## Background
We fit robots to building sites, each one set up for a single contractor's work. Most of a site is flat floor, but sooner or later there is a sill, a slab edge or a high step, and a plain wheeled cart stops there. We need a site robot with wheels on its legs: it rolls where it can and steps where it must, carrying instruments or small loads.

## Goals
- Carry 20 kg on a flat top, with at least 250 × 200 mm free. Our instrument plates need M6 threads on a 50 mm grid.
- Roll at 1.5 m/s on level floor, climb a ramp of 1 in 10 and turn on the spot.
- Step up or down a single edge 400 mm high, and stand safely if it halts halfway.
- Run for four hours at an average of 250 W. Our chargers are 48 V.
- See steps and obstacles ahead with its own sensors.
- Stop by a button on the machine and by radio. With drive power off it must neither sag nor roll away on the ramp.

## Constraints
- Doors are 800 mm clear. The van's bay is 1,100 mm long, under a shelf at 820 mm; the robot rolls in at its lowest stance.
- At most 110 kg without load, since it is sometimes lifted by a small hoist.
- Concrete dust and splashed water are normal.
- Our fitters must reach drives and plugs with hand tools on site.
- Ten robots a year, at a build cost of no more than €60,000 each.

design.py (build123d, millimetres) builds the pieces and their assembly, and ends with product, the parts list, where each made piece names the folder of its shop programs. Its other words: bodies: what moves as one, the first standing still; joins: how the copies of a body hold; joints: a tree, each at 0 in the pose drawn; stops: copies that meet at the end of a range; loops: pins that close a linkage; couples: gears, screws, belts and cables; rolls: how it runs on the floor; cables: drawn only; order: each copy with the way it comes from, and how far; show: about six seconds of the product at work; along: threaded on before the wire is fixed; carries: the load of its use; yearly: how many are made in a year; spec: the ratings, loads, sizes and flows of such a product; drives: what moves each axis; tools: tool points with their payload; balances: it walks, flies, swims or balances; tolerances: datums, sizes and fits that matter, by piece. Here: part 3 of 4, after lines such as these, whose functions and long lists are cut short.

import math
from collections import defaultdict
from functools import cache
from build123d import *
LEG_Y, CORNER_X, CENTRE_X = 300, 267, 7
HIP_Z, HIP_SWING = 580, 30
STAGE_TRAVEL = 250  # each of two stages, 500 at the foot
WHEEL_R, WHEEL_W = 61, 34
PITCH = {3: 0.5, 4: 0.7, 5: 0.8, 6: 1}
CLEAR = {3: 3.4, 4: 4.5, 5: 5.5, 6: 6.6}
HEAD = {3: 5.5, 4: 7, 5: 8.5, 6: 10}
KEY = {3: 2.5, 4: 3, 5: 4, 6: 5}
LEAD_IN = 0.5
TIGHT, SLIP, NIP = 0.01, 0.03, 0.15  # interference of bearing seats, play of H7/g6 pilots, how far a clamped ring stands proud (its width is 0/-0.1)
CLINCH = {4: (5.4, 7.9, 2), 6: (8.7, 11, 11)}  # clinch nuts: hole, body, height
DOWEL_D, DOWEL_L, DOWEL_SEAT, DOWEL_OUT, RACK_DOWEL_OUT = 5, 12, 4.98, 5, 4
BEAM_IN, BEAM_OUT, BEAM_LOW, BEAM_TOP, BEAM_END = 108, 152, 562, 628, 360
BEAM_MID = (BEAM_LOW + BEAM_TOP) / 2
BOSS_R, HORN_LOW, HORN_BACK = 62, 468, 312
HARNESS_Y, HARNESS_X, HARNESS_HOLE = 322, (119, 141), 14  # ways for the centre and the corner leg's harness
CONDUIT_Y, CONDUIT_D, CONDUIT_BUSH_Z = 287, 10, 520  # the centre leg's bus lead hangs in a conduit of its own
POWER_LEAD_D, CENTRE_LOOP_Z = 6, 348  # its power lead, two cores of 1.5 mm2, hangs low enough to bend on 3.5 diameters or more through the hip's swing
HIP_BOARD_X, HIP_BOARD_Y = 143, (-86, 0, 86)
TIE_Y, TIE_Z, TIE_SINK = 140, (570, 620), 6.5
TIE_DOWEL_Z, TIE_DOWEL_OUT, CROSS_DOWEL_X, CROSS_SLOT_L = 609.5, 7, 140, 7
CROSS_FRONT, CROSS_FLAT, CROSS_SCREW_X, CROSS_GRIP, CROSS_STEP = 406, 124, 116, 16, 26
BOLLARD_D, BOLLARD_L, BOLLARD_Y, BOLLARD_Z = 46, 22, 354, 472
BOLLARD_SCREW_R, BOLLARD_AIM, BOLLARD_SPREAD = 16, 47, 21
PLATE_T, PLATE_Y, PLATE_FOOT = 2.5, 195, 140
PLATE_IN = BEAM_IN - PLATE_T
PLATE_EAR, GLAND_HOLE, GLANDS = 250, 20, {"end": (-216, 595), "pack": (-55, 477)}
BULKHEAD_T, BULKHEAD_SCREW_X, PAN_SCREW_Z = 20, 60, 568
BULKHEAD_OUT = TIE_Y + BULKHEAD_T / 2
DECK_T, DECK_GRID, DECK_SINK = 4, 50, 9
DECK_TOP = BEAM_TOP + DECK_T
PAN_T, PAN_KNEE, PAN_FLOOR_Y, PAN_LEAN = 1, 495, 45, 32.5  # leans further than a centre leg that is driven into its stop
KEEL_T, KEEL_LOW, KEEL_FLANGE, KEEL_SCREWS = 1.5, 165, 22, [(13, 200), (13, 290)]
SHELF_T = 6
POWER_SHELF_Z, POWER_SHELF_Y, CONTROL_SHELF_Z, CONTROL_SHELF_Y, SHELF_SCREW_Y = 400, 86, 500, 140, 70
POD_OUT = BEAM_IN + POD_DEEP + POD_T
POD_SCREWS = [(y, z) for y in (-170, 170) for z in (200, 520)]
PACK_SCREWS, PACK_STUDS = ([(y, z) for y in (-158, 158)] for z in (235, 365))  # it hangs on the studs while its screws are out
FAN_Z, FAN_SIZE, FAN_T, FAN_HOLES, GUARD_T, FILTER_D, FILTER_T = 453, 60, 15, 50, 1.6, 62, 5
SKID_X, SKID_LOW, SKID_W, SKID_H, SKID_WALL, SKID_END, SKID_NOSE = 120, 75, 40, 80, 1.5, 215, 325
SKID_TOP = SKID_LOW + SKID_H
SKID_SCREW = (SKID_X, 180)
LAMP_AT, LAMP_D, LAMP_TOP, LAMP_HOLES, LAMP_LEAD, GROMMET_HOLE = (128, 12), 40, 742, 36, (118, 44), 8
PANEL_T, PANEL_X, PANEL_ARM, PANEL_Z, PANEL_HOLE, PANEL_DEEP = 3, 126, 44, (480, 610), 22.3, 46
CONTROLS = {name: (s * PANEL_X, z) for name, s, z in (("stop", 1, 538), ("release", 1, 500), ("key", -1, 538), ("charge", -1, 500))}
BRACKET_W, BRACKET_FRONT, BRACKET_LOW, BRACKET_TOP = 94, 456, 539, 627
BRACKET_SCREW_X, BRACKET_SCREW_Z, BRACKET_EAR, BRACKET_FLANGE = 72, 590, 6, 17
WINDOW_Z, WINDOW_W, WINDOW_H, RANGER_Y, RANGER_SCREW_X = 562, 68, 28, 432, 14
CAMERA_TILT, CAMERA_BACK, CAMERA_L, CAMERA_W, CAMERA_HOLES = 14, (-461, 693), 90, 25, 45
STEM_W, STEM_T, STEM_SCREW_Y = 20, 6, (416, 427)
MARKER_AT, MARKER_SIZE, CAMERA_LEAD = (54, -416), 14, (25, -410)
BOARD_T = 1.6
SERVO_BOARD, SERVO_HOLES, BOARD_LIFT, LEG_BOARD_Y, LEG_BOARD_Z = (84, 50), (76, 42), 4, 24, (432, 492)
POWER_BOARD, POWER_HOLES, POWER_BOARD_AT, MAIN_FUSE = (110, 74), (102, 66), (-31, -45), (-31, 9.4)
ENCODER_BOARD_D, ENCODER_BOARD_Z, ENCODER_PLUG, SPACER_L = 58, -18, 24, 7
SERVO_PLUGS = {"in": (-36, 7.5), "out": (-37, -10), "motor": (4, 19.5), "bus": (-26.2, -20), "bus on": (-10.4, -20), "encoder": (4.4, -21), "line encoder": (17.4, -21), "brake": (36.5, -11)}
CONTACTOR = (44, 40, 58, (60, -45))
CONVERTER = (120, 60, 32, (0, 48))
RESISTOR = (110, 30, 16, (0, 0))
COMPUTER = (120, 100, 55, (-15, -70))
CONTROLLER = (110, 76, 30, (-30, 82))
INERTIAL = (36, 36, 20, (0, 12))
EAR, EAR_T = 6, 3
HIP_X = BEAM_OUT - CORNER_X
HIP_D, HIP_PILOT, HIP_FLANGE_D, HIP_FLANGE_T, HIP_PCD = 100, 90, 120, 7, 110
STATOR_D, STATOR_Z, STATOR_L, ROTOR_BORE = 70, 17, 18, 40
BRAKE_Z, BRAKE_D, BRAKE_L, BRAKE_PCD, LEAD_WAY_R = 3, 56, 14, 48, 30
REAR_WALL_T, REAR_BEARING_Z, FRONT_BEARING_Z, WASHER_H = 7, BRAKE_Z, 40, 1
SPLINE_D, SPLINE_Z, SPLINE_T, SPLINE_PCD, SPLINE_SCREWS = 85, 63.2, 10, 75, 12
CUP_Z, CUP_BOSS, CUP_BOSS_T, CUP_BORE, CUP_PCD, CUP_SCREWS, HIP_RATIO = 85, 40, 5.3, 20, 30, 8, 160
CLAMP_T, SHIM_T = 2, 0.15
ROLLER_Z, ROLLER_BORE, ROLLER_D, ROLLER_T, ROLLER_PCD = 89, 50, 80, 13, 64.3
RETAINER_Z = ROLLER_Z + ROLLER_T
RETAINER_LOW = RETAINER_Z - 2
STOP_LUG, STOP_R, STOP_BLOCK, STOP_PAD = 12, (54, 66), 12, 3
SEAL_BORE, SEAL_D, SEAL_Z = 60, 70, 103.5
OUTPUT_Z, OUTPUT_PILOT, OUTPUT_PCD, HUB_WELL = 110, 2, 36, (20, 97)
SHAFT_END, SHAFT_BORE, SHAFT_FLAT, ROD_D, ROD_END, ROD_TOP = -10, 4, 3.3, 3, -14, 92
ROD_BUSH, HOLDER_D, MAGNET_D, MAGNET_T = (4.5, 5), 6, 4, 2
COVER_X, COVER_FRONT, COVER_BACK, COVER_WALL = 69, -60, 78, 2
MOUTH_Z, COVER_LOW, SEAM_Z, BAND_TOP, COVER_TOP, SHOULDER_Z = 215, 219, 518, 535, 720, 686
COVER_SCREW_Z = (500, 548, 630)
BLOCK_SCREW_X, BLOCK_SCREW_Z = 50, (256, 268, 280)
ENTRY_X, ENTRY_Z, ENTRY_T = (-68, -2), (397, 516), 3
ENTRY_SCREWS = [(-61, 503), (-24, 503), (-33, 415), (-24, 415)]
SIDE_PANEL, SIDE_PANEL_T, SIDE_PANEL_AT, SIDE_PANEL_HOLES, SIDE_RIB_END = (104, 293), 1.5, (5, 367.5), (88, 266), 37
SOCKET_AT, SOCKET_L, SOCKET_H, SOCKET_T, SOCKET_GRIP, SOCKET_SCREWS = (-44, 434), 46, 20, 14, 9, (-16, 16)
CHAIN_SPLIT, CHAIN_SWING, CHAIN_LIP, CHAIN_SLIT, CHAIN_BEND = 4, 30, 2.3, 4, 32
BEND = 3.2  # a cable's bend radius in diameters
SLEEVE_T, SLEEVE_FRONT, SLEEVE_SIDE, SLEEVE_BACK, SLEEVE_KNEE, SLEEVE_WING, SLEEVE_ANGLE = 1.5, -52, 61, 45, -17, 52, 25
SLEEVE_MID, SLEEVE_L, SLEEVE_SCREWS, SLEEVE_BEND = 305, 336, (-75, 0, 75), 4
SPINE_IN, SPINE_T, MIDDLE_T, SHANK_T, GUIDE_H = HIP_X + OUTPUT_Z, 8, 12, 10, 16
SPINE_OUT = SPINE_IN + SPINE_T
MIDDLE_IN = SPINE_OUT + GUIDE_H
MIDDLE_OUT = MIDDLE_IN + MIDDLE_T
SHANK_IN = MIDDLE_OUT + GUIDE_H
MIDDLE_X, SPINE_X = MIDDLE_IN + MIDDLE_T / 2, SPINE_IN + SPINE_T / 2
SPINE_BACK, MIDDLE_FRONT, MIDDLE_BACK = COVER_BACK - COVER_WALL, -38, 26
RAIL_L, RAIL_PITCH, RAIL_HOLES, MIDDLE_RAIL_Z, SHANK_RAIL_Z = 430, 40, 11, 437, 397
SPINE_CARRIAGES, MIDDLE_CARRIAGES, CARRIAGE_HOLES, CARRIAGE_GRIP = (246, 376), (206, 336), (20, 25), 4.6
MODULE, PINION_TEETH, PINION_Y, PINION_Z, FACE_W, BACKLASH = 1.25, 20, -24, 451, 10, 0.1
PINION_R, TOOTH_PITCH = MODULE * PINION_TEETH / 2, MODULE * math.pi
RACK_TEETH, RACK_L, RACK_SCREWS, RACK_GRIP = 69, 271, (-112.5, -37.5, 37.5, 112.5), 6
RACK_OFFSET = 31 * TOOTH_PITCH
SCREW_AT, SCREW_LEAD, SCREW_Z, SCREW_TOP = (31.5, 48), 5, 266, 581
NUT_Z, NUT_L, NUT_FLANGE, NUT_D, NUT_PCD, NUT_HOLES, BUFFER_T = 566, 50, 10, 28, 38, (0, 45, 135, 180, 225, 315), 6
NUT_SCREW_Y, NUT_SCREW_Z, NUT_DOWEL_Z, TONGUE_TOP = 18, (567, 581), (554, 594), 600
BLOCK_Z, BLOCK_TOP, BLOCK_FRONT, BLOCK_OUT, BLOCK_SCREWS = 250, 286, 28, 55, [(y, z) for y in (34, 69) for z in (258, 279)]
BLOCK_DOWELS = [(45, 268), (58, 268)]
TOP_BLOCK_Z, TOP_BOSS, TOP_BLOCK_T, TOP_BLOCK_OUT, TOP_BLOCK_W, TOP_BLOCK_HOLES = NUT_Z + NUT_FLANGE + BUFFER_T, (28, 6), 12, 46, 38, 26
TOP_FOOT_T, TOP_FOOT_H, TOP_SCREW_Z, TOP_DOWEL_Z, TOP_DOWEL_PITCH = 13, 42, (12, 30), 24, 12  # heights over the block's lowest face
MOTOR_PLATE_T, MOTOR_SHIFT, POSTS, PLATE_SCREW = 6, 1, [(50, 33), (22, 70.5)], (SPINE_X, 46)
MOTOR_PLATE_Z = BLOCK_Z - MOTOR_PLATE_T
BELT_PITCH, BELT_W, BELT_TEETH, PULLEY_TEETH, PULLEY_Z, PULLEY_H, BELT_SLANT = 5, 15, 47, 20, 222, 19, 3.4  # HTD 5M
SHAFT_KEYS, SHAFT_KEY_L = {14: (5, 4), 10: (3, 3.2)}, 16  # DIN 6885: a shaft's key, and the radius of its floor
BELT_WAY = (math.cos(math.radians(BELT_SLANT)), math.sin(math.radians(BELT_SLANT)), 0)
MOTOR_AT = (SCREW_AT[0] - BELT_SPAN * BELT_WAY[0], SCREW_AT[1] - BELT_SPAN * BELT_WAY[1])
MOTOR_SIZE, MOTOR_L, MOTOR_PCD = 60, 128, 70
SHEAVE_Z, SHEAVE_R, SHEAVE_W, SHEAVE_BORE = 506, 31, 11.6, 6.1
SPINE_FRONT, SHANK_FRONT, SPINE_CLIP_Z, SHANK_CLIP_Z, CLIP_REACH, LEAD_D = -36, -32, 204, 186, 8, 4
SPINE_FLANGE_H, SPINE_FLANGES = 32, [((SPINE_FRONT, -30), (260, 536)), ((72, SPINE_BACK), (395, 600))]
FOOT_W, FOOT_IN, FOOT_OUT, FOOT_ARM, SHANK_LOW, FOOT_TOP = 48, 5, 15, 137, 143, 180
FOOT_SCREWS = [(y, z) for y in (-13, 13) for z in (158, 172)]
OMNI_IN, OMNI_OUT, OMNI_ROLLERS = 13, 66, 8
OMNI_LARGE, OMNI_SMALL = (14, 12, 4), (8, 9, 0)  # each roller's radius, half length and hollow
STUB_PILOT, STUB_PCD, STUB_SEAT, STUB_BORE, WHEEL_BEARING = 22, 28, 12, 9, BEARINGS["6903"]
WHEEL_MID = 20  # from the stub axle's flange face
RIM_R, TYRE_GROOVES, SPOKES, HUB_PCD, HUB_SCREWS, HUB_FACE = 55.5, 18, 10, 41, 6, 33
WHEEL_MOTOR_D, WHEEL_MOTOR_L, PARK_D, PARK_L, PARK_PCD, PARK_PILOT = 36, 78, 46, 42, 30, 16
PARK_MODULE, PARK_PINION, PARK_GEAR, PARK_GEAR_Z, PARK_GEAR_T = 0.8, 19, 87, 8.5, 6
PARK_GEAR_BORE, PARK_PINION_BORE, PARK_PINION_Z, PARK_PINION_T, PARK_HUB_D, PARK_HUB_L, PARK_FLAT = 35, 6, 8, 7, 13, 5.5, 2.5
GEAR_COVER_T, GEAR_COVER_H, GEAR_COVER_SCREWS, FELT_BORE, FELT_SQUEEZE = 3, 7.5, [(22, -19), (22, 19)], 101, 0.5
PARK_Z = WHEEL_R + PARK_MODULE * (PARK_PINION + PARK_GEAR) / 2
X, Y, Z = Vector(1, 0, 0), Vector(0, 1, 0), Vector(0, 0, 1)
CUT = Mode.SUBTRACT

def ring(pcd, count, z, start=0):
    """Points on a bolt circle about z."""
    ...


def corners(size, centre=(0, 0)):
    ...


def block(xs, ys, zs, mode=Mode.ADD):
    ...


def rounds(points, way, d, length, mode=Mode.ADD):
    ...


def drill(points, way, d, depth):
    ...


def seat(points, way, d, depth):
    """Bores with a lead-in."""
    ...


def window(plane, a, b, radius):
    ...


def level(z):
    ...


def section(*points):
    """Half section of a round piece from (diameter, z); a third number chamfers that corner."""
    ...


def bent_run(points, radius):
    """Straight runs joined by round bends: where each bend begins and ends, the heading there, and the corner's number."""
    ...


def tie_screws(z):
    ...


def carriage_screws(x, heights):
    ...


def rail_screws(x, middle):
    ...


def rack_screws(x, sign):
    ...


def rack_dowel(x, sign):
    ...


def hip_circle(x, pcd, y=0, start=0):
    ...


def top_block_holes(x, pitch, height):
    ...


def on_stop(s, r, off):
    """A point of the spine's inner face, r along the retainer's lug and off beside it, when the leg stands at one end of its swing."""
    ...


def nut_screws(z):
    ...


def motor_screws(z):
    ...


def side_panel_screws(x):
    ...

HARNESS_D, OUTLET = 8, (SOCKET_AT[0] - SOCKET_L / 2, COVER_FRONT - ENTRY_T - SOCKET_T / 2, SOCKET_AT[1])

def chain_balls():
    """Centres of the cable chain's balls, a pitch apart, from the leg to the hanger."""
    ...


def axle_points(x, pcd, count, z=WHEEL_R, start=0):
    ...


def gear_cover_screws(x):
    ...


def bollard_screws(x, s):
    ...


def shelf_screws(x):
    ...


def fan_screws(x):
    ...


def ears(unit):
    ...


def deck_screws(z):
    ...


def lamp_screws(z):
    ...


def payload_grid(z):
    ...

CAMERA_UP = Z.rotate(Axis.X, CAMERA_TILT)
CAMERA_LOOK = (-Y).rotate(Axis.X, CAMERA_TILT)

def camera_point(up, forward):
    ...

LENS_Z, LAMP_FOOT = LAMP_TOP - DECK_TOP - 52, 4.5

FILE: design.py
def make_fan_guard():
    with BuildPart() as guard:
        with BuildSketch():
            for r in (28, 21, 14, 7):
                Circle(r + GUARD_T / 2)
                Circle(r - GUARD_T / 2, mode=CUT)
            with PolarLocations(20, 4, start_angle=45):
                Rectangle(26, GUARD_T)
            with GridLocations(FAN_HOLES, FAN_HOLES, 2, 2):
                Circle(4)
                Circle(CLEAR[4] / 2, mode=CUT)
        extrude(amount=GUARD_T)
    return guard.part


def make_grommet():
    with BuildPart() as grommet:
        revolve(section((4, -2), (GROMMET_HOLE - 1, -2), (GROMMET_HOLE + 1, 0), (GROMMET_HOLE, 0), (GROMMET_HOLE, DECK_T), (11, DECK_T), (11, DECK_T + 1.5, 0.5), (4, DECK_T + 1.5)), Axis.Z)
    return grommet.part


def make_gland():  # its membrane, which closes round the leads, is not drawn
    with BuildPart() as gland:
        revolve(section((13, -3), (GLAND_HOLE - 2, -3), (GLAND_HOLE + 2, 0), (GLAND_HOLE, 0), (GLAND_HOLE, PLATE_T), (GLAND_HOLE + 5, PLATE_T), (GLAND_HOLE + 5, PLATE_T + 2, 0.5), (13, PLATE_T + 2)), Axis.Z)
    return gland.part


def make_unit(unit, fins=0):
    """A cased unit with an ear at each end."""
    length, width, height, _ = unit
    with BuildPart() as case:
        extrude(window(level(0), (-length / 2, length / 2), (-width / 2, width / 2), 3), height)
        extrude(window(level(0), (-length / 2 - 2 * EAR, length / 2 + 2 * EAR), (-10, 10), 3), EAR_T)
        drill([(s * (length / 2 + EAR), 0, 0) for s in (-1, 1)], Z, CLEAR[4], EAR_T)
        if fins:
            with Locations((0, 0, height)):
                with GridLocations(1, (width - 8) / fins, 1, fins):
                    Box(length, 4, 12, mode=CUT)
    return case.part


# ---------------------------------------------------------------- standard parts
def make_screw(standard, m, length):
    """ISO4762 socket head, ISO7380 button head or TAPPING pan head; the shank points down."""
    if standard == "ISO4762":
        head, top, key = [(HEAD[m], 0), (HEAD[m], m, m / 10)], m, KEY[m]
    elif standard == "TAPPING":
        head, top, key = [(5.5, 0), (5.5, 1.4), (3.6, 2.4)], 2.4, 2
    else:
        head, top, key = [(1.9 * m, 0), (1.9 * m, 0.1 * m), (1.5 * m, 0.38 * m), (0.85 * m, 0.55 * m)], 0.55 * m, 0.62 * m
    with BuildPart() as screw:
        tip = [(0.6, -length), (m, 0.8 * m - length)] if standard == "TAPPING" else [(m, -length, m / 10)]
        revolve(section((0, -length), *tip, (m, 0), *head, (0, top)), Axis.Z)
        with BuildSketch(level(top)):
            RegularPolygon(key / 2, 6, major_radius=False)
        extrude(amount=-0.55 * top, mode=CUT)
    return screw.part


def make_sunk_screw(m, length):  # ISO 10642; its head's top lies on z = 0
    with BuildPart() as screw:
        revolve(section((0, -length), (m, -length, m / 10), (m, -0.62 * m), (2.24 * m, 0), (0, 0)), Axis.Z)
        with BuildSketch():
            RegularPolygon(0.31 * m, 6, major_radius=False)
        extrude(amount=-0.4 * m, mode=CUT)
    return screw.part


def make_ring(bore, d, length):
    """Bearing ring, bush, spacer, magnet, insert or, with no bore, a pin."""
    with BuildPart() as part:
        revolve(section((bore, 0), (d, 0, 0.2), (d, length, 0.2), (bore, length)), Axis.Z)
    return part.part


def make_hexagon(bore, flats, length):
    with BuildPart() as part:
        with BuildSketch():
            RegularPolygon(flats / 2, 6, major_radius=False)
            Circle(bore / 2, mode=CUT)
        extrude(amount=length)
    return part.part


def make_insert():
    with BuildPart() as insert:
        revolve(section((5, -9.5), (6, -9.5), (6, 0), (5, 0)), Axis.Z)
    return insert.part


def make_clinch_nut(m, blind=False):  # the knurled collar, which cuts into the sheet and locks the nut, is not drawn
    hole, body, height = CLINCH[m]
    with BuildPart() as nut:
        revolve(section((m, -0.9), (hole, -0.9), (hole, 0), (body, 0), (body, height), (m, height)), Axis.Z)
        if blind:
            rounds([(0, 0, height)], -Z, m, 1.5)
    return nut.part


def make_clinch_stud():  # M4 x 16; its head, which lies flush in the sheet, is not drawn
    with BuildPart() as stud:
        revolve(section((0, 0), (4, 0), (4, 16, 0.48), (0, 16)), Axis.Z)
    return stud.part


def make_lock_nut():  # ISO 10511 M4
    with BuildPart() as nut:
        add(make_hexagon(4, 7, 3.2))
        revolve(section((4, 3.2), (6.6, 3.2), (5.6, 5), (4, 5)), Axis.Z)
    return nut.part


def make_post():
    length = MOTOR_PLATE_Z - COVER_LOW
    with BuildPart() as post:
        with BuildSketch():
            RegularPolygon(3.5, 6, major_radius=False)
        extrude(amount=length)
        rounds([(0, 0, 0)], -Z, 4, 14)
        drill([(0, 0, length)], -Z, 4, 10)
    return post.part


def make_circlip(groove, d):
    with BuildPart() as clip:
        rounds([(0, 0, 0)], Z, d, 1)
        drill([(0, 0, 0)], Z, groove, 1)
        block((-d, 0), (-1, 1), (0, 1), CUT)
    return clip.part


def make_shoulder_screw():
    with BuildPart() as screw:
        revolve(section((0, -9.5), (5, -9.5, LEAD_IN), (5, 0), (6, 0), (6, 12), (10, 12), (10, 16.5, LEAD_IN), (0, 16.5)), Axis.Z)
        with BuildSketch(level(16.5)):
            RegularPolygon(1.5, 6, major_radius=False)
        extrude(amount=-2.5, mode=CUT)
    return screw.part


def make_set_screw(m, length):
    with BuildPart() as screw:
        revolve(section((0, -length), (m, -length, PITCH[m]), (m, 0), (0, 0)), Axis.Z)
        with BuildSketch():
            RegularPolygon(m / 4, 6, major_radius=False)
        extrude(amount=-0.4 * length, mode=CUT)
    return screw.part


# ---------------------------------------------------------------- where every copy goes, on which body, and at which step
PLACES, BODIES, JOINS = defaultdict(list), defaultdict(list), []
JOINTS, COUPLES, STOPS, DRIVES, LOOPS, CABLES, WHEELS = [], [], [], [], [], [], []
BODIES["frame"] = []
OUTWARD, PAST_FLANGE = (0, -220, 0), SPINE_FLANGE_H + 8  # from between the legs
# Screws in tapped metal, the set screws and the ball screws' nuts are set in medium thread locker; socket head screws are of class 12.9.


class Station:
    """A leg or one side of the body. Where sx and sy differ it is a mirror image, and takes the other hand of handed pieces."""

    def __init__(self, name, origin, sx, sy):
        self.name, self.origin, self.sx, self.sy = name, Vector(origin), sx, sy
        self.hand = " A" if sx == sy else " B"

    def way(self, v):
        v = Vector(v)
        return Vector(self.sx * v.X, self.sy * v.Y, v.Z)

    def point(self, p):
        return self.origin + self.way(p)

    def body(self, link):
        return link if link == "frame" else f"{self.name} {link}"

    def put(self, piece, link, at=(0, 0, 0), z=Z, x=None):
        x = x if x is not None else X if abs(Vector(z).X) < 0.5 else Z
        PLACES[piece].append(Plane(self.point(at), x_dir=self.way(x), z_dir=self.way(z)).location)
        copy = f"{piece}-{len(PLACES[piece])}"
        BODIES[self.body(link)].append(copy)
        return copy

    def step(self, copies, way, travel, *aside):
        put = {"put": [copies] if isinstance(copies, str) else list(copies)}
        if aside:
            return {**put, "path": [list(self.way(way) * travel), *[list(self.way(move)) for move in aside]]}
        return {**put, "from": list(self.way(way)), "travel": travel}

    def fit(self, piece, link, way, travel, at=(0, 0, 0), z=Z, x=None):
        return self.step(self.put(piece, link, at, z, x), way, travel)

    def screws(self, piece, link, points, way, *aside, clear=PAST_FLANGE):
        """Screws whose heads bear at the points and whose shanks run along way."""
        length = float(piece.rpartition("x")[2])
        return self.step([self.put(piece, link, p, -Vector(way)) for p in points], -Vector(way), length + (clear if aside else 2), *aside)

    def clinch(self, sheet, points, way, m=4):
        nuts = [self.put(f"Clinch nut M{m}", "frame", p, way) for p in points]
        join("press", *[(nut, sheet) for nut in nuts])
        return self.step(nuts, way, 5)

    def dowels(self, seat, link, points, way, out=DOWEL_OUT):
        """Dowels pressed into a face at the points, standing out along way."""
        pins = [self.put("Dowel", link, Vector(p) + way * (out - DOWEL_L), way) for p in points]
        join("press", *[(pin, seat) for pin in pins])
        return self.step(pins, way, DOWEL_L)

    def group(self, name, steps, way, travel, *aside):
        name = f"{self.name} {name}"
        return [{"group": name, "steps": steps}, self.step("@" + name, way, travel, *aside)]

    def bearing(self, size, outer_link, inner_link, at, z):
        return [self.put(f"Bearing {size} outer ring", outer_link, at, z), self.put(f"Bearing {size} inner ring", inner_link, at, z)]

    def joint(self, name, kind, on, moves, at, axis, **more):
        JOINTS.append({"name": f"{self.name} {name}", "type": kind, "on": self.body(on), "moves": self.body(moves), "at": list(self.point(at)), "axis": list(axis), **more})
        return JOINTS[-1]["name"]

    def cable(self, d, finish, *way):
        """A cable along straight runs and round bends. A name among the points is the link that carries those after it."""
        points, links, link = [], [], "frame"
        for item in way:
            if isinstance(item, str):
                link = item
            else:
                points.append(self.point(item))
                links.append(self.body(link))
        CABLES.append({"d": d, "finish": finish, "through": [[links[k], list(p), list(heading)] for p, heading, k in bent_run(points, BEND * d)]})

    def plugs(self, x, y, z):
        """Where the plugs of a servo board lie."""
        return {name: Vector(x - BOARD_LIFT - BOARD_T, y + u, z - v * self.sx * self.sy) for name, (u, v) in SERVO_PLUGS.items()}


def join(how, *pairs):
    JOINS.extend([a, b, how] for a, b in pairs)


def build_hip(leg):
    def along(a, p=Vector()):
        return HIP_X + a, p.Y, HIP_Z + p.X

    def put(piece, link="frame", a=0):
        return leg.put(piece, link, along(a), X)

    def circle(pcd, count, a, start=0):
        return [along(a, p) for p in ring(pcd, count, 0, start)]
    rotor, clamp = "hip rotor", CUP_Z - CUP_BOSS_T - CLAMP_T
    housing, shield, gear_housing, retainer = put("Hip motor housing"), put("Hip shield"), put("Hip gear housing"), put("Hip retainer")
    stator, windings, magnets, shaft = put("Hip stator", a=STATOR_Z), put("Hip windings", a=STATOR_Z), put("Hip rotor", rotor, STATOR_Z), put("Hip rotor shaft", rotor)
    rear, ahead = leg.bearing("6800", "frame", rotor, along(REAR_BEARING_Z), X), leg.bearing("6801", "frame", rotor, along(FRONT_BEARING_Z), X)
    spline, cup, wave = (leg.put(piece, link, along(SPLINE_Z), -X) for piece, link in (("Circular spline", "frame"), ("Flexspline", "leg"), ("Wave generator", rotor)))
    hub, rod = put("Hip output hub", "leg"), put("Hip encoder rod", "leg")
    dowels = leg.dowels(hub, "leg", circle(OUTPUT_PCD, 2, OUTPUT_Z + OUTPUT_PILOT - NIP, 90), X)
    rollers = [put("Crossed roller outer ring", a=ROLLER_Z), put("Crossed roller inner ring", "leg", ROLLER_Z)]
    seal, bush, code_disc = put("Hip seal", a=SEAL_Z), put("Encoder rod bush", rotor, SHAFT_END), put("Rotor encoder magnet", rotor)
    holder, rod_magnet = put("Magnet holder", "leg"), put("Output encoder magnet", "leg", ROD_END - MAGNET_T)
    join("glue", (stator, housing), (magnets, shaft), (rod, hub), (code_disc, shaft), (holder, rod), (rod_magnet, holder))
    join("press", (rear[0], housing), (rear[1], shaft), (ahead[1], shaft), (bush, shaft), (rollers[1], hub), (seal, retainer))
    gear_half = [
        leg.step(gear_housing, X, 60),
        *leg.group("output", [leg.step(hub, X, 40), leg.step(rod, -X, 15), dowels, leg.step(rollers, X, 30)], X, 120),
        leg.step(put("Friction shim", "leg", CUP_Z), -X, 110), leg.step(cup, -X, 110), leg.step(put("Hip clamp ring", "leg", clamp), -X, 110),
        leg.screws("Screw M4x14", "leg", circle(CUP_PCD, CUP_SCREWS, clamp), X),
        leg.step(spline, -X, 90),
        leg.screws("Screw M4x20", "frame", circle(SPLINE_PCD, SPLINE_SCREWS, SPLINE_Z - SPLINE_T), X)]
    steps = [
        leg.step(housing, X, 50), leg.step(rear, -X, 15), leg.step([stator, windings], X, 45),
        *leg.group("rotor", [leg.step(shaft, X, 50), leg.step(bush, -X, 10), leg.step(magnets, X, 60), leg.step(ahead, X, 35)], X, 70),
        leg.step(put("Spring washer", a=FRONT_BEARING_Z + 5), X, 30), leg.step(shield, X, 35),
        leg.step(put("Hip key", rotor), Z, 10), leg.step(wave, X, 25), leg.step(put("Circlip 11", rotor, SPLINE_Z), X, 10),
        *leg.group("gear half", gear_half, X, 95),
        leg.step(put("Hip seal sleeve", "leg"), X, 20),
        *leg.group("retainer", [leg.step(retainer, X, 20), leg.step(seal, X, 15)], X, 20),
        leg.screws("Screw M4x70", "frame", [along(p.Z, p) for p in tie_screws(RETAINER_Z + 3)], -X),
        leg.step([put("Hip brake", a=BRAKE_Z), put("Hip brake disc", rotor, BRAKE_Z)], -X, 30),
        leg.step(code_disc, -X, 15), *leg.group("magnet", [leg.step(holder, -X, 10), leg.step(rod_magnet, -X, 10)], -X, 10),
        leg.step([leg.put("Spacer 3x7", "frame", p, X) for p in circle(BRAKE_PCD, 3, ENCODER_BOARD_Z, 60)], -X, 10),
        leg.step(put("Encoder board", a=ENCODER_BOARD_Z - BOARD_T), -X, 10),
        leg.screws("Button screw M3x30", "frame", circle(BRAKE_PCD, 3, ENCODER_BOARD_Z - BOARD_T, 60), X)]
    hip = leg.joint("hip", "hinge", "frame", "leg", along(ROLLER_Z + ROLLER_T / 2), X, range=[-HIP_SWING, HIP_SWING])
    spin = leg.joint("hip rotor", "hinge", "frame", rotor, along(STATOR_Z), X)
    COUPLES.append({"follows": spin, "drive": hip, "ratio": -HIP_RATIO, "between": [wave, cup], "unit": True})
    DRIVES.append({"joint": hip, "by": [stator, magnets], "rated": 108, "peak": 176, "speed": 90, "brake": True})  # the reducer's average and peak torque; the motor gives 140 here, and the brake holds 208
    return retainer, [*leg.group("hip", steps, X, 40), leg.step([leg.put("Screw M5x16", "frame", p, X) for p in circle(HIP_PCD, 6, HIP_FLANGE_T)[1:]], X, OUTPUT_Z + 15)]

def build_stages(leg, retainer):
    """The spine on the hip, and on it the middle bar and the shank."""
    def guide(rail_link, carriage_link, x, middle, heights, up):
        rail = leg.put("Rail", rail_link, (x, 0, middle), up)
        return rail, [leg.put("Carriage", carriage_link, (x, 0, z), up) for z in heights]
    spine, middle, shank = leg.put("Spine" + leg.hand, "leg"), leg.put("Middle bar" + leg.hand, "middle"), leg.put("Shank" + leg.hand, "shank")
    rail_1, carriages_1 = guide("middle", "leg", MIDDLE_IN, MIDDLE_RAIL_Z, SPINE_CARRIAGES, -X)
    rail_2, carriages_2 = guide("shank", "middle", SHANK_IN, SHANK_RAIL_Z, MIDDLE_CARRIAGES, -X)
    fixed_rack = leg.put("Rack", "leg", (SPINE_OUT, PINION_Y, PINION_Z - RACK_OFFSET), X)
    moving_rack = leg.put("Rack", "shank", (SHANK_IN, PINION_Y, PINION_Z + RACK_OFFSET), -X)
    centre = (MIDDLE_X, PINION_Y, PINION_Z)
    pinion, needles = leg.put("Pinion", "pinion", centre, Y), leg.put("Needle bearing", "pinion", (MIDDLE_X, PINION_Y - 5, PINION_Z), Y)
    pin = leg.put("Pinion pin", "middle", (MIDDLE_X, MIDDLE_FRONT, PINION_Z), Y)
    join("press", (needles, pinion), (pin, middle))
    pads = []
    for s in (-1, 1):
        face = on_stop(s, sum(STOP_R) / 2, STOP_LUG / 2) - X * (OUTPUT_Z - RETAINER_LOW) / 2
        pads.append(leg.put("Stop pad", "leg", face, on_stop(s, 0, 1) - on_stop(s, 0, 0), on_stop(s, 1, 0) - on_stop(s, 0, 0)))
        join("glue", (pads[-1], spine))
        STOPS.append({"joint": f"{leg.name} hip", "at": s * leg.sy * HIP_SWING, "between": [pads[-1], retainer]})
    shank_steps = [
        leg.step(shank, X, 20), leg.step(rail_2, -X, 20), leg.screws("Screw M3x12", "shank", rail_screws(SHANK_IN - 5.5, SHANK_RAIL_Z), X),
        leg.step(carriages_2[1], -Z, 190), leg.step(carriages_2[0], -Z, 60),
        leg.dowels(shank, "shank", [rack_dowel(SHANK_IN, 1)], -X, RACK_DOWEL_OUT), leg.step(moving_rack, -X, 20), leg.screws("Screw M4x10", "shank", rack_screws(SHANK_IN + RACK_GRIP, 1), -X)]
    stage_steps = [
        leg.step(middle, X, 20), leg.dowels(middle, "middle", [(MIDDLE_OUT, NUT_SCREW_Y, z) for z in NUT_DOWEL_Z], X),
        *leg.group("pinion", [leg.step(pinion, Y, 20), leg.step(needles, Y, 20)], X, 30), leg.step(pin, -Y, 35),
        leg.step(rail_1, -X, 20), leg.screws("Screw M3x12", "middle", rail_screws(MIDDLE_IN - 5.5, MIDDLE_RAIL_Z), X),
        *leg.group("shank", shank_steps, X, 35), leg.screws("Screw M3x8", "middle", carriage_screws(MIDDLE_OUT - CARRIAGE_GRIP, MIDDLE_CARRIAGES), X),
        leg.step(carriages_1[1], -Z, 230), leg.step(carriages_1[0], -Z, 100)]
    slide = leg.joint("slide", "slide", "leg", "middle", (MIDDLE_IN - 8, 0, sum(SPINE_CARRIAGES) / 2), -Z, range=[0, STAGE_TRAVEL])
    reach = leg.joint("shank", "slide", "middle", "shank", (SHANK_IN - 8, 0, sum(MIDDLE_CARRIAGES) / 2), -Z, range=[0, STAGE_TRAVEL])
    roll = leg.joint("pinion", "hinge", "middle", "pinion", centre, Y * leg.sx)
    COUPLES.append({"follows": roll, "drive": slide, "ratio": math.degrees(1 / PINION_R), "between": [pinion, fixed_rack]})
    COUPLES.append({"follows": reach, "drive": roll, "ratio": math.radians(PINION_R), "between": [moving_rack, pinion]})
    return spine, [
        *leg.group("spine", [leg.step(spine, X, 20), leg.step(pads, -X, 15), leg.dowels(spine, "leg", [rack_dowel(SPINE_OUT, -1)], X, RACK_DOWEL_OUT),
                             leg.step(fixed_rack, X, 20), leg.screws("Screw M4x10", "leg", rack_screws(SPINE_OUT - RACK_GRIP, -1), X)], X, 20),
        leg.step([leg.put("Screw M6x14", "leg", p, X) for p in hip_circle(SPINE_OUT - 1.5, OUTPUT_PCD)], X, 35),
        *leg.group("stages", stage_steps, X, 25), leg.screws("Screw M3x8", "leg", carriage_screws(SPINE_OUT - CARRIAGE_GRIP, SPINE_CARRIAGES), X, OUTWARD)]


def build_slide_drive(leg, spine):
    def on_screw(z):
        return *SCREW_AT, z
    belt_way = Vector(BELT_WAY)
    key_way = -belt_way.rotate(Axis.Z, 180 / PULLEY_TEETH)
    housing, screw, nut = leg.put("Bearing block" + leg.hand, "leg"), leg.put("Ball screw", "screw", on_screw(SCREW_Z), Z, belt_way), leg.put("Ball nut", "middle", on_screw(NUT_Z))
    bearings = [leg.bearing("7001", "leg", "screw", on_screw(BLOCK_Z + 8 * k), Z) for k in (1, 0)]
    low_buffer, top_buffer = leg.put("Buffer", "leg", on_screw(SCREW_Z + 4)), leg.put("Buffer", "leg", on_screw(TOP_BLOCK_Z - BUFFER_T))
    support, bush = leg.put("Top block", "leg", on_screw(TOP_BLOCK_Z)), leg.put("Top bush", "leg", on_screw(TOP_BLOCK_Z + 2))
    motor, rotor = leg.put("Slide motor", "leg", (*MOTOR_AT, BLOCK_Z)), leg.put("Slide motor shaft", "slide rotor", (*MOTOR_AT, BLOCK_Z), Z, key_way)
    belt = leg.put("Belt", "leg", (*MOTOR_AT, PULLEY_Z + PULLEY_H / 2), Z, belt_way)
    join("glue", (low_buffer, housing), (top_buffer, support))
    join("press", (bush, support), *[(outer, housing) for outer, _ in bearings], *[(inner, screw) for _, inner in bearings])
    screw_steps = [
        leg.step([screw, nut], Z, 20), leg.fit("Nut bracket" + leg.hand, "middle", -Z, 380), leg.screws("Screw M5x20", "middle", nut_screws(NUT_Z + NUT_FLANGE), -Z),
        *leg.group("bearing block", [leg.step(housing, Z, 20), leg.dowels(housing, "leg", [(SPINE_OUT, *p) for p in BLOCK_DOWELS], -X),
                                     leg.step(low_buffer, Z, 25), *[leg.step(b, -Z, 25) for b in bearings]], -Z, 70),
        leg.fit("Screw lock nut", "screw", -Z, 30, on_screw(BLOCK_Z - 6))]
    steps = [
        *leg.group("ball screw", screw_steps, X, 60),
        leg.screws("Screw M5x12", "leg", [(SPINE_OUT - 3, *p) for p in BLOCK_SCREWS], X, OUTWARD),
        leg.screws("Screw M5x20", "middle", [(MIDDLE_OUT + 9, NUT_SCREW_Y, z) for z in NUT_SCREW_Z], -X),
        *leg.group("top block", [leg.step(support, Z, 20), leg.step(bush, Z, 20), leg.step(top_buffer, -Z, 10)], Z, 30),
        leg.screws("Screw M4x50", "leg", top_block_holes(TOP_BLOCK_OUT, TOP_BLOCK_HOLES, TOP_SCREW_Z[0]), -X),
        {**leg.dowels(spine, "leg", top_block_holes(SPINE_OUT, TOP_DOWEL_PITCH, TOP_DOWEL_Z), X, 6), "travel": 2 * DOWEL_L},
        leg.screws("Screw M4x20", "leg", top_block_holes(SPINE_OUT + TOP_FOOT_T, TOP_BLOCK_HOLES, TOP_SCREW_Z[1]), -X),
        leg.fit("Motor plate" + leg.hand, "leg", -Z, 35),
        leg.step([leg.put("Post", "leg", (*p, MOTOR_PLATE_Z), -Z) for p in POSTS], -Z, 20), leg.screws("Screw M4x16", "leg", [(*PLATE_SCREW, MOTOR_PLATE_Z)], Z),
        leg.step([motor, rotor], Z, 35, -X * PAST_FLANGE, OUTWARD)]
    pulleys = []
    for name, link, centre, way, bore in (("Motor", "slide rotor", MOTOR_AT, key_way, 14), ("Screw", "screw", SCREW_AT, belt_way, 10)):
        at = Vector(*centre, PULLEY_Z)
        pulleys.append(leg.put(f"{name} pulley", link, at, Z, way))
        steps += [leg.fit(f"{name} key", link, way, 8, at, Z, way), leg.step(pulleys[-1], -Z, 25),
                  leg.fit("Set screw M4", link, way, 10, at + Z * PULLEY_H / 2 + way * (sum(SHAFT_KEYS[bore]) + 4), way, Z)]
    # The slack belt is slipped over the screw's pulley, the motor is drawn back in its slots, and its screws hold the tension.
    steps += [{"put": [belt], "in_place": "wound"}, leg.screws("Button screw M5x14", "leg", motor_screws(MOTOR_PLATE_Z), Z)]
    turn = leg.joint("screw", "hinge", "leg", "screw", on_screw(BLOCK_Z + 8), Z)
    spin = leg.joint("slide rotor", "hinge", "leg", "slide rotor", (*MOTOR_AT, BLOCK_Z), Z)
    slide = f"{leg.name} slide"
    COUPLES.append({"follows": turn, "drive": slide, "ratio": 360 / SCREW_LEAD, "between": [screw, nut], "unit": True})
    COUPLES.append({"follows": spin, "drive": turn, "between": pulleys, "belt": belt})  # it pulls 145 N at the drive's peak, and bears 270
    STOPS.extend([{"joint": slide, "at": 0, "between": [nut, top_buffer]}, {"joint": slide, "at": STAGE_TRAVEL, "between": [nut, low_buffer]}])
    DRIVES.append({"joint": slide, "by": [motor, rotor], "rated": 1300, "peak": 2600, "speed": 250, "brake": True})  # the foot has half this force and twice this speed
    return steps


def build_boards(station, link, x, centres, *aside):
    holes = [p for c in centres for p in corners(SERVO_HOLES, c)]
    return [station.step([station.put("Spacer 3x4", link, (x, *p), -X) for p in holes], -X, 40),
            station.step([station.put("Servo board", link, (x - BOARD_LIFT, *c), -X, Y) for c in centres], -X, 40),
            station.screws("Screw M3x12", link, [(x - BOARD_LIFT - BOARD_T, *p) for p in holes], X, *aside, clear=PAST_FLANGE - 10)]


def build_covers(leg):
    lower, apron = leg.put("Lower cover" + leg.hand, "leg"), leg.put("Hip apron", "leg", (-COVER_X - 2, 0, HIP_Z), X)
    join("glue", (apron, lower))
    face = COVER_FRONT - ENTRY_T
    entry_steps = [
        leg.fit("Entry plate", "leg", -Y, 10, (0, COVER_FRONT - ENTRY_T / 2, 0)), leg.fit("Leg connector", "leg", -Y, 15, (SOCKET_AT[0], face, SOCKET_AT[1]), -Y),
        leg.screws("Screw M3x12", "leg", [(SOCKET_AT[0] + s, face - SOCKET_GRIP, SOCKET_AT[1]) for s in SOCKET_SCREWS], Y)]
    return [
        leg.fit("Sleeve", "middle", (1, -1, 0), 30, (0, 0, SLEEVE_MID), Y),
        leg.screws("Button screw M4x10", "middle", [(MIDDLE_X, SLEEVE_FRONT, SLEEVE_MID + s) for s in SLEEVE_SCREWS], Y),
        *leg.group("lower cover", [leg.step(lower, Z, 20), leg.step(apron, -X, 10)], -Z, 440),
        leg.screws("Bright screw M3x10", "leg", [(BLOCK_SCREW_X, COVER_BACK, z) for z in BLOCK_SCREW_Z], -Y),
        *leg.group("entry plate", entry_steps, -Y, 20), leg.screws("Tapping screw 2.9x9.5", "leg", [(x, face, z) for x, z in ENTRY_SCREWS], Y),
        leg.fit("Side panel", "leg", X, 10, (COVER_X, *SIDE_PANEL_AT), X), leg.screws("Tapping screw 2.9x6.5", "leg", side_panel_screws(COVER_X + SIDE_PANEL_T), -X),
        leg.fit("Mouth plate" + leg.hand, "leg", -Z, 90, (0, 0, (MOUTH_Z + COVER_LOW) / 2)), leg.screws("Button screw M4x10", "leg", [(*p, MOUTH_Z) for p in POSTS], Z),
        leg.fit("Upper cover" + leg.hand, "leg", Z, 210), leg.screws("Button screw M4x10", "leg", [(SPINE_X, COVER_BACK, z) for z in COVER_SCREW_Z], -Y)]


def build_foot(leg, driven):
    face, out = (FOOT_OUT, X) if driven else (OMNI_IN, -X)

    def on_axle(s):
        return Vector(face, 0, WHEEL_R) + out * s
    bracket, stub = leg.put("Foot bracket" if driven else "Omni bracket", "shank"), leg.put("Stub axle", "shank", on_axle(0), out)
    hub = leg.put("Wheel hub" if driven else "Omni hub", "wheel", on_axle(0), out)
    bearings = [leg.bearing("6903", "wheel", "shank", on_axle(STUB_SEAT + WHEEL_BEARING[2] * k), out) for k in (0, 1)]
    join("press", *[(outer, hub) for outer, _ in bearings], *[(inner, stub) for _, inner in bearings])
    wheel = leg.joint("wheel", "hinge", "shank", "wheel", on_axle(WHEEL_MID), X)
    steps = [leg.step(bracket, X, 20), leg.step(stub, out, 10)]
    heads = axle_points(on_axle(2.8).X, STUB_PCD, 4, start=45)
    if driven:
        at, park = (FOOT_IN, 0, WHEEL_R), (FOOT_IN, 0, PARK_Z)
        motor = [leg.put("Wheel motor", "shank", at, X), leg.put("Wheel motor plug", "shank", at, X), leg.put("Wheel motor shaft", "wheel", at, X)]
        brake = [leg.put("Parking brake", "shank", park, X), leg.put("Parking brake shaft", "brake", park, X)]
        pinion, gear = leg.put("Brake pinion", "brake", (FOOT_OUT + PARK_PINION_Z, 0, PARK_Z), X), leg.put("Brake gear", "wheel", on_axle(0), X)
        tyre, liner = leg.put("Tyre", "wheel", on_axle(WHEEL_MID), X), leg.put("Wheel liner", "wheel", on_axle(0), X)
        cover, felt = leg.put("Gear cover", "shank", on_axle(0), X), leg.put("Felt seal", "shank", on_axle(GEAR_COVER_T), X)
        flat_way = -Y * leg.sx * leg.sy
        set_screw = Vector(FOOT_OUT + PARK_PINION_Z + PARK_PINION_T + PARK_HUB_L / 2, 0, PARK_Z) + flat_way * (PARK_FLAT + 4)
        join("glue", (tyre, hub), (liner, hub), (felt, cover))
        spin = leg.joint("brake", "hinge", "shank", "brake", park, X)
        COUPLES.append({"follows": spin, "drive": wheel, "ratio": -PARK_GEAR / PARK_PINION, "between": [pinion, gear]})
        DRIVES.append({"joint": wheel, "by": [motor[0], motor[2]], "rated": 3.5, "peak": 8, "speed": 1600, "brake": True})
        WHEELS.append([wheel, tyre])
        steps += [
            leg.step(brake, -X, 30), leg.screws("Screw M3x12", "shank", axle_points(FOOT_IN + 6.6, PARK_PCD, 3, PARK_Z), -X),
            leg.step(motor, -X, 60), leg.screws("Screw M3x20", "shank", heads, -X),
            *leg.group("gear cover", [leg.step(cover, X, 10), leg.step(felt, X, 10)], X, 40), leg.screws("Button screw M3x12", "shank", gear_cover_screws(FOOT_OUT + GEAR_COVER_T), -X),
            leg.step(pinion, X, 20), leg.fit("Set screw M3", "brake", flat_way, 10, set_screw, flat_way)]
        wheel_steps = [leg.step(hub, X, 20), leg.step(tyre, X, 40), leg.step(liner, -X, 30), leg.step(gear, -X, 20),
                       leg.screws("Button screw M3x12", "wheel", axle_points(FOOT_OUT + PARK_GEAR_Z, HUB_PCD, HUB_SCREWS, start=30), X)]
    else:
        rollers = []
        for k in range(2 * OMNI_ROLLERS):
            radial = Z.rotate(Axis.X, 180 * k / OMNI_ROLLERS)
            piece, size = ("Small omni roller", OMNI_SMALL) if k % 2 else ("Large omni roller", OMNI_LARGE)
            rollers.append(leg.put(piece, "wheel", on_axle(WHEEL_MID) + radial * (WHEEL_R - size[0]), X.cross(radial), radial))
        WHEELS.append([wheel, *rollers])
        steps.append(leg.screws("Screw M3x10", "shank", heads, X))
        wheel_steps = [leg.step([hub, *rollers], out, 20)]
    steps += [*leg.group("wheel", wheel_steps + [leg.step(b, out, 30) for b in bearings], out, 45),
              leg.fit("Circlip 17", "shank", out, 15, on_axle(STUB_SEAT + 2 * WHEEL_BEARING[2]), out)]
    if driven:
        steps += [leg.fit("Wheel cap", "wheel", X, 20, on_axle(0), X), leg.screws("Bright screw M3x10", "wheel", axle_points(FOOT_OUT + HUB_FACE + 4, HUB_PCD, HUB_SCREWS), -X)]
    return [*leg.group("foot", steps, -Z, 60), leg.screws("Screw M5x20", "shank", [(SHANK_IN - 12, *p) for p in FOOT_SCREWS], X, (-90, 0, 0), clear=10)]


def build_chain(leg, beam, connector):
    """The chain of ball links in which a corner leg's harness hangs."""
    balls = chain_balls()
    ways = [(b - a).normalized() for a, b in zip(balls, balls[1:])]
    bodies = ["leg", *[f"chain {k + 1}" for k in range(len(ways))], "frame"]
    ends = [leg.put("Chain outlet", "leg", balls[0], -X), leg.put("Chain inlet", "frame", balls[-1])]
    links = [leg.put("Chain link", body, ball, way, way.cross(way.cross(Y))) for body, ball, way in zip(bodies[1:], balls, ways)]
    for k, way in enumerate(ways, 1):  # a few links hang from the leg, the rest from the hanger
        parent, ball = (k - 1, k - 1) if k <= CHAIN_SPLIT else (k + 1, k)
        leg.joint(bodies[k], "ball", bodies[parent], bodies[k], balls[ball], leg.way(way), range=[-CHAIN_SWING, CHAIN_SWING])
    LOOPS.append({"between": [leg.body(b) for b in bodies[CHAIN_SPLIT:CHAIN_SPLIT + 2]], "at": list(leg.point(balls[CHAIN_SPLIT])), "type": "ball"})
    join("press", (ends[0], connector), (ends[1], beam))
    strung = [{"put": [link], "in_place": "threaded"} for link in links]  # each link clips over the harness and snaps onto the one before
    return [leg.step(ends[0], -X, 10), leg.step(ends[1], -Z, 20)] + strung


CLIPS = {"leg": Vector(SPINE_X, SPINE_FRONT, SPINE_CLIP_Z), "shank": Vector(SHANK_IN + SHANK_T / 2, MIDDLE_FRONT, SHANK_CLIP_Z)}


def build_leg(leg, driven):
    retainer, hip_steps = build_hip(leg)
    spine, stage_steps = build_stages(leg, retainer)
    steps = hip_steps + stage_steps + build_slide_drive(leg, spine) + build_boards(leg, "leg", SPINE_IN, [(LEG_BOARD_Y, z) for z in LEG_BOARD_Z[:1 + driven]], OUTWARD)
    if driven:
        at = Vector(MIDDLE_X, MIDDLE_FRONT, SHEAVE_Z)
        steps += [leg.fit("Sheave", "sheave", -Y, 15, at - Y * 0.2, -Y), leg.fit("Shoulder screw", "middle", -Y, 25, at, -Y)]
        leg.joint("sheave", "hinge", "middle", "sheave", at - Y * 5, Y)
        for link, at in CLIPS.items():
            steps += [leg.fit("Cable clip", link, -Y, 30, at, -Y, -X), leg.screws("Screw M3x8", link, [at - Y * 1.5], Y)]
    return steps + build_covers(leg) + build_foot(leg, driven)


def build_side(half, legs):
    """A side beam with its boards and three legs, built on a stand, then let down beside the core, pushed onto its dowels and bolted."""
    beam = half.put("Side beam", "frame")
    bushes = [half.put("Harness bush", "frame", (HARNESS_X[0], HARNESS_Y, HORN_LOW)), half.put("Conduit bush", "frame", (HARNESS_X[0], CONDUIT_Y, CONDUIT_BUSH_Z))]
    join("press", *[(bush, beam) for bush in bushes])
    steps = [half.step(beam, Z, 20), half.step(bushes, -Z, 20), half.dowels(beam, "frame", [(BEAM_IN, s * TIE_Y, TIE_DOWEL_Z) for s in (-1, 1)], -X, TIE_DOWEL_OUT),
             *[half.dowels(beam, "frame", [(CROSS_DOWEL_X, s * BEAM_END, TIE_Z[1])], s * Y) for s in (-1, 1)],
             *build_boards(half, "frame", HIP_BOARD_X, [(y, BEAM_MID) for y in HIP_BOARD_Y]),
             half.fit("Hip cap", "frame", -X, 10, (BEAM_IN, -LEG_Y, HIP_Z), -X), half.screws("Screw M5x12", "frame", hip_circle(BEAM_IN - 2, HIP_PCD, -LEG_Y)[1::2], X)]
    for s in (-1, 1):
        aim = (-s * Y).rotate(Axis.X, -s * BOLLARD_AIM)
        steps += [half.fit("Cable bollard", "frame", X, 10, (BEAM_OUT, s * BOLLARD_Y, BOLLARD_Z), X, aim), half.screws("Screw M4x20", "frame", bollard_screws(BEAM_OUT + 12, s), -X)]
    for k, leg in enumerate(legs):
        steps += build_leg(leg, k > 0)
    return [*half.group("beam", steps, X, 12, Z * 760), half.screws("Screw M6x55", "frame", [(BEAM_OUT - TIE_SINK, s * TIE_Y, z) for s in (-1, 1) for z in TIE_Z], -X)]


def build_core(core, halves):
    def mount(piece, unit, z, up):
        return [core.fit(piece, "frame", up, 20, (*unit[3], z), up), core.screws("Button screw M4x8", "frame", [Vector(*p, z) + up * EAR_T for p in ears(unit)], -up)]
    low, high = POWER_SHELF_Z + SHELF_T, CONTROL_SHELF_Z + SHELF_T
    holes = corners(POWER_HOLES, POWER_BOARD_AT)
    power = [core.fit("Power shelf", "frame", Z, 20, (0, 0, POWER_SHELF_Z)),
             core.step([core.put("Spacer 3x7", "frame", (*p, low)) for p in holes], Z, 10), core.fit("Power board", "frame", Z, 10, (*POWER_BOARD_AT, low + SPACER_L)),
             core.screws("Screw M3x14", "frame", [(*p, low + SPACER_L + BOARD_T) for p in holes], -Z),
             *mount("Contactor", CONTACTOR, low, Z), *mount("Converter", CONVERTER, low, Z), *mount("Braking resistor", RESISTOR, POWER_SHELF_Z, -Z)]
    control = [core.fit("Control shelf", "frame", Z, 20, (0, 0, CONTROL_SHELF_Z)),
               *mount("Computer", COMPUTER, high, Z), *mount("Controller", CONTROLLER, high, Z), *mount("Inertial sensor", INERTIAL, high, Z)]
    steps = []
    for half in halves:
        sheet = half.put("Side plate", "frame")
        studs, mat = [half.put("Clinch stud", "frame", (PLATE_IN, *p), X) for p in PACK_STUDS], half.put("Filter mat", "frame", (BEAM_IN, 0, FAN_Z), X)
        join("press", *[(stud, sheet) for stud in studs])
        join("glue", (mat, sheet))
        plate = [half.step(sheet, X, 20), half.clinch(sheet, [(PLATE_IN, *p) for p in PACK_SCREWS], -X), half.step(studs, -X, 20),
                 half.step([half.put("Cable gland", "frame", (PLATE_IN, *p), X) for p in GLANDS.values()], X, 10), half.step(mat, X, 10),
                 half.screws("Button screw M4x25", "frame", fan_screws(BEAM_IN), -X),
                 half.fit("Fan", "frame", -X, 30, (PLATE_IN - FAN_T * (half.sx < 0), 0, FAN_Z), -X * half.sx),  # one blows in, the other out
                 half.fit("Fan guard", "frame", -X, 10, (PLATE_IN - FAN_T, 0, FAN_Z), -X),
                 half.step([half.put("Lock nut M4", "frame", p, -X) for p in fan_screws(PLATE_IN - FAN_T - GUARD_T)], -X, 10),
                 half.step([half.put("Standoff", "frame", (BEAM_IN, *p), X) for p in POD_SCREWS], X, 10), half.screws("Button screw M4x10", "frame", [(PLATE_IN, *p) for p in POD_SCREWS], X)]
        steps += half.group("side plate", plate, X, 30)
        if half is halves[0]:
            steps += [*core.group("power shelf", power, -X, 30), *core.group("control shelf", control, -X, 30)]
        steps.append(half.screws("Screw M3x10", "frame", shelf_screws(BEAM_IN), -X))
    steps += [half.fit("Bulkhead", "frame", Z, 80, (0, TIE_Y, 0)) for half in halves] + [core.fit("Belly pan", "frame", -Z, 330)]
    web = core.put("Keel", "frame")
    steps += core.group("keel", [core.step(web, Z, 20)] + [core.clinch(web, [(s * (PLATE_IN - KEEL_T), *p) for p in KEEL_SCREWS], -s * X) for s in (-1, 1)], -Z, 170)
    for half in halves:
        steps += [half.screws("Button screw M4x10", "frame", [(s * BULKHEAD_SCREW_X, BULKHEAD_OUT + PAN_T, PAN_SCREW_Z) for s in (-1, 1)], -Y),
                  half.screws("Button screw M4x6", "frame", [(BEAM_IN, half.sy * y, z) for y, z in KEEL_SCREWS], -X)]
    return steps


def build_flank(half):
    """Skid, battery pack and its cover on one side."""
    skid = [half.fit("Skid tube", "frame", Z, 20, (SKID_X, 0, SKID_LOW))]
    for s in (-1, 1):
        nose, insert = half.put("Skid nose", "frame", (SKID_X, s * SKID_END, SKID_LOW), Z, Y * s), half.put("Insert", "frame", (SKID_X, s * SKID_SCREW[1], SKID_TOP - SKID_WALL - 0.3))
        join("press", (insert, nose))  # the knurled insert is melted in
        skid += half.group(f"nose {s + 2}", [half.step(nose, Z, 20), half.step(insert, Z, 15)], Y * s, 60)
    return [*half.group("skid", skid, -Z, 20), half.screws("Screw M5x14", "frame", [(SKID_X, s * SKID_SCREW[1], SKID_TOP + PLATE_T) for s in (-1, 1)], -Z),
            half.fit("Battery pack", "frame", X, 45), half.screws("Button screw M4x8", "frame", [(BEAM_IN + EAR_T, *p) for p in PACK_SCREWS], -X),
            half.step([half.put("Lock nut M4", "frame", (BEAM_IN + EAR_T, *p), X) for p in PACK_STUDS], X, 15),
            half.fit("Pod cover", "frame", X, 45), half.screws("Button screw M4x10", "frame", [(POD_OUT, *p) for p in POD_SCREWS], -X)]


def build_top(core):
    """Deck with lamp, the control panel on the rear beam, and the sensors on the front beam."""
    plate = core.put("Deck", "frame", (0, 0, BEAM_TOP))
    deck = [core.step(plate, Z, 20), core.clinch(plate, payload_grid(BEAM_TOP), -Z, 6), core.fit("Grommet", "frame", Z, 10, (*LAMP_LEAD, BEAM_TOP)),
            core.step([core.put(piece, "frame", (*LAMP_AT, DECK_TOP)) for piece in ("Lamp base", "Lamp lens")], Z, 20), core.screws("Screw M3x8", "frame", lamp_screws(DECK_TOP + LAMP_FOOT), -Z)]
    panel = [core.fit("Control panel", "frame", Y, 20, (0, CROSS_FRONT, 0))]
    for (x, z), pieces in zip(CONTROLS.values(), (("Stop button", "Stop button head"), ("Brake release button",), ("Key switch", "Switch key"), ("Charging socket",))):
        panel += [core.step([core.put(piece, "frame", (x, CROSS_FRONT + PANEL_T, z), Y) for piece in pieces], Y, 55), core.fit("Fixing ring", "frame", -Y, 50, (x, CROSS_FRONT, z), -Y)]
    bracket, marker = core.put("Sensor bracket", "frame"), core.put("Survey marker", "frame", (*MARKER_AT, BRACKET_TOP))
    join("glue", (marker, bracket))
    camera = [core.fit("Camera stem", "frame", Z, 20),
              core.step([core.put(piece, "frame", camera_point(0, 0), CAMERA_LOOK, CAMERA_UP) for piece in ("Depth camera", "Depth camera glass")], CAMERA_LOOK, 20),
              core.screws("Screw M3x10", "frame", [camera_point(s * CAMERA_HOLES / 2, -STEM_T) for s in (-1, 1)], CAMERA_LOOK)]
    sensors = [core.step(bracket, Z, 20), core.step(marker, Z, 10), core.fit("Range sensor", "frame", -Y, 45, (0, -RANGER_Y, WINDOW_Z - WINDOW_H / 2)),
               core.screws("Screw M3x16", "frame", [(s * RANGER_SCREW_X, -RANGER_Y, BRACKET_LOW) for s in (-1, 1)], Z),
               *core.group("camera", camera, Z, 20), core.screws("Screw M4x16", "frame", [(0, -y, BRACKET_TOP + STEM_T) for y in STEM_SCREW_Y], -Z)]
    return [*core.group("deck", deck, Z, 60), core.screws("Sunk screw M4x12", "frame", deck_screws(DECK_TOP), -Z),
            *core.group("panel", panel, Y, 60), core.screws("Button screw M5x14", "frame", [(s * BRACKET_SCREW_X, CROSS_FRONT + PANEL_T, BRACKET_SCREW_Z) for s in (-1, 1)], -Y),
            *core.group("sensors", sensors, -Y, 20), core.screws("Bright screw M5x16", "frame", [(s * BRACKET_SCREW_X, -CROSS_FRONT - BRACKET_EAR, BRACKET_SCREW_Z) for s in (-1, 1)], Y)]


CORE, LEFT, RIGHT = Station("core", (0, 0, 0), 1, 1), Station("left", (0, 0, 0), 1, 1), Station("right", (0, 0, 0), -1, -1)
LEGS = {name: Station(name, (sx * (CENTRE_X if "centre" in name else CORNER_X), -sy * LEG_Y, 0), sx, sy) for name, sx, sy in (
    ("rear centre", -1, -1), ("front left", 1, 1), ("rear left", 1, -1), ("front centre", 1, 1), ("rear right", -1, -1), ("front right", -1, 1))}


def build_robot():
    legs, halves = list(LEGS.values()), (LEFT, RIGHT)
    steps = build_core(CORE, halves) + build_side(LEFT, legs[:3]) + build_side(RIGHT, legs[3:])
    for half in halves:
        steps += [half.fit("Cross beam", "frame", -Y, 50), half.screws("Screw M6x25", "frame", [(s * CROSS_SCREW_X, -BEAM_END - CROSS_GRIP, z) for s in (-1, 1) for z in TIE_Z], Y), *build_flank(half)]
    for leg, beam in zip(legs, [LEFT] * 3 + [RIGHT] * 3):
        if "centre" not in leg.name:
            steps += build_chain(leg, f"Side beam-{halves.index(beam) + 1}", f"Leg connector-{legs.index(leg) + 1}")
    return steps + build_top(CORE)


ORDER = build_robot()

# Supply rails
#   48 V packs: two in parallel, 40 A each, through a 30 A fuse each to the power board.
#     The key switch turns both packs on at their protection boards; the charging socket leads to their protected charge inputs.
#   48 V bus: from the packs through the contactor; a 25 A fuse and a trunk for each leg, and 15 A on from each board. Only the bridges and the braking resistor hang on it.
#   48 V logic, 8 A: ahead of the contactor, through the controller and each leg's signal lead. It feeds the servo boards' logic and the brakes, so no position is lost at a stop.
#   24 V: the converter, 10 A, fed ahead of the contactor: computer, controller, fans and lamp.
#   12 V, 5 V and 3.3 V, 0.3 A in all: made on each servo board for its gate drivers, encoders and logic. 5 V, 1 A: USB, for camera and range sensor.
# Drives: a servo board (three half bridges with shunt amplifiers, 10 A, 20 A peak, on an MR30 plug; a pulsed 0.4 A brake output; an SPI and a BiSS encoder port) for each of the 16 motors.
#   Hip motor, brake and encoder board (SPI): a board in the side beam, three leads in the raceway. The leg's harness goes on from that board.
#   Slide motor with its brake and absolute encoder (BiSS): the lower board on the spine, three leads.
#   Wheel motor with the parking brake, and its encoder (BiSS): the upper board, two leads over the sheave.
#   Each leg has a CAN port of the controller, ended by the jumper of its last board. That lead also carries the stop line, whose gates on each board turn the bridges off and let the brakes close.
# The stop button's first contact and the controller's radio stop feed the precharge resistor and the contactor's coil, which pulls in once the bus is within 3 V of the packs.
#   The button's second contact and the radio stop relay's second, in series in the controller, feed the stop lines. The relay drops out when the hand transmitter's signal ends.
#   The controller reads the contactor's auxiliary contact, and doesn't start if it has welded.
# While the brake release button is held, the wheels' brakes, or those chosen on the radio, open with the bridges off; with flat packs the charger feeds them.
# A lead of several cores is drawn as one, to the middle of its plug
ORANGE, RED, GREY, BLACK_LEAD = "#e2701a plastic", "red plastic", "grey plastic", "black rubber"


def up(point, z):
    return Vector(*tuple(point)[:2], z)


def across(point, x):
    return Vector(x, *tuple(point)[1:])


def wire_leg(leg, driven):
    slide, wheel = (leg.plugs(SPINE_IN, LEG_BOARD_Y, z) for z in LEG_BOARD_Z)
    inlet, motor = Vector(SOCKET_AT[0], COVER_FRONT + 6.5, SOCKET_AT[1] + 6), Vector(*MOTOR_AT, BLOCK_Z + MOTOR_L)
    leg.cable(HARNESS_D if driven else POWER_LEAD_D, ORANGE, "leg", inlet, up(inlet, 505), (inlet.X, 6, 505), across(slide["in"], inlet.X), slide["in"])  # slack, to lift the entry plate off
    leg.cable(5, ORANGE, "leg", motor - X * 8, across(slide["motor"], motor.X - 8), slide["motor"])
    leg.cable(4, GREY, "leg", motor + X * 8, across(slide["line encoder"], motor.X + 8), slide["line encoder"])
    leg.cable(2.5, GREY, "leg", motor + Y * 14, across(slide["brake"], motor.X), slide["brake"])
    signals, bus = inlet - X * 6 - Z * 2, across(slide["bus"], inlet.X - 6)
    leg.cable(3.5, GREY, "leg", signals, up(signals, 505), up(bus, 505), bus, slide["bus"])
    if driven:
        leg.cable(POWER_LEAD_D, ORANGE, "leg", slide["out"], across(slide["out"], -32), across(wheel["in"], -32), wheel["in"])
        leg.cable(3.5, GREY, "leg", slide["bus on"], across(slide["bus on"], -26), across(wheel["bus"], -26), wheel["bus"])
        leg.cable(2.5, GREY, "leg", wheel["motor"], across(wheel["motor"], -32), across(wheel["brake"], -32), wheel["brake"])  # the brake's pair goes on from the end of the motor's lead
        plug, corner = Vector(FOOT_IN - WHEEL_MOTOR_L + 13, 0, WHEEL_R + 38), SHEAVE_R / math.cos(math.radians(15))
        for s, socket in ((-1, "motor"), (1, "line encoder")):  # chain-grade leads, bent to 7.5 diameters
            beside = Y * s * LEAD_D / 2
            groove, drop = Vector(MIDDLE_X, MIDDLE_FRONT - 0.2 - SHEAVE_W / 2, SHEAVE_Z) + beside, Vector(-46 + s * LEAD_D / 2, -28)
            clips = [clip - X * CLIP_REACH - Y * (LEAD_D + 1) + beside for clip in CLIPS.values()]
            leg.cable(LEAD_D, ORANGE, "leg", wheel[socket], across(wheel[socket], -57 + 2 * s), (-57 + 2 * s, -10, 420), up(drop, 380), up(drop, 176), up(clips[0], 176), clips[0] + Z * 10,
                      "middle", groove - X * SHEAVE_R - Z * 10, *[groove + Vector(-corner, 0, 0).rotate(Axis.Y, a) for a in range(15, 180, 30)], groove + X * SHEAVE_R - Z * 10,
                      "shank", clips[1] + Z * 10, up(clips[1], 156), Vector(-12, -34, 156) + beside, Vector(-42, -14, 152) + beside, up(plug + beside, 116), plug + beside)
        box, brake = plug + Vector(15, 0, -18), Vector(FOOT_IN - PARK_L, 0, PARK_Z)
        leg.cable(2.5, BLACK_LEAD, "shank", box + Vector(-2, 0, 3), up(box - X * 2, PARK_Z), brake)
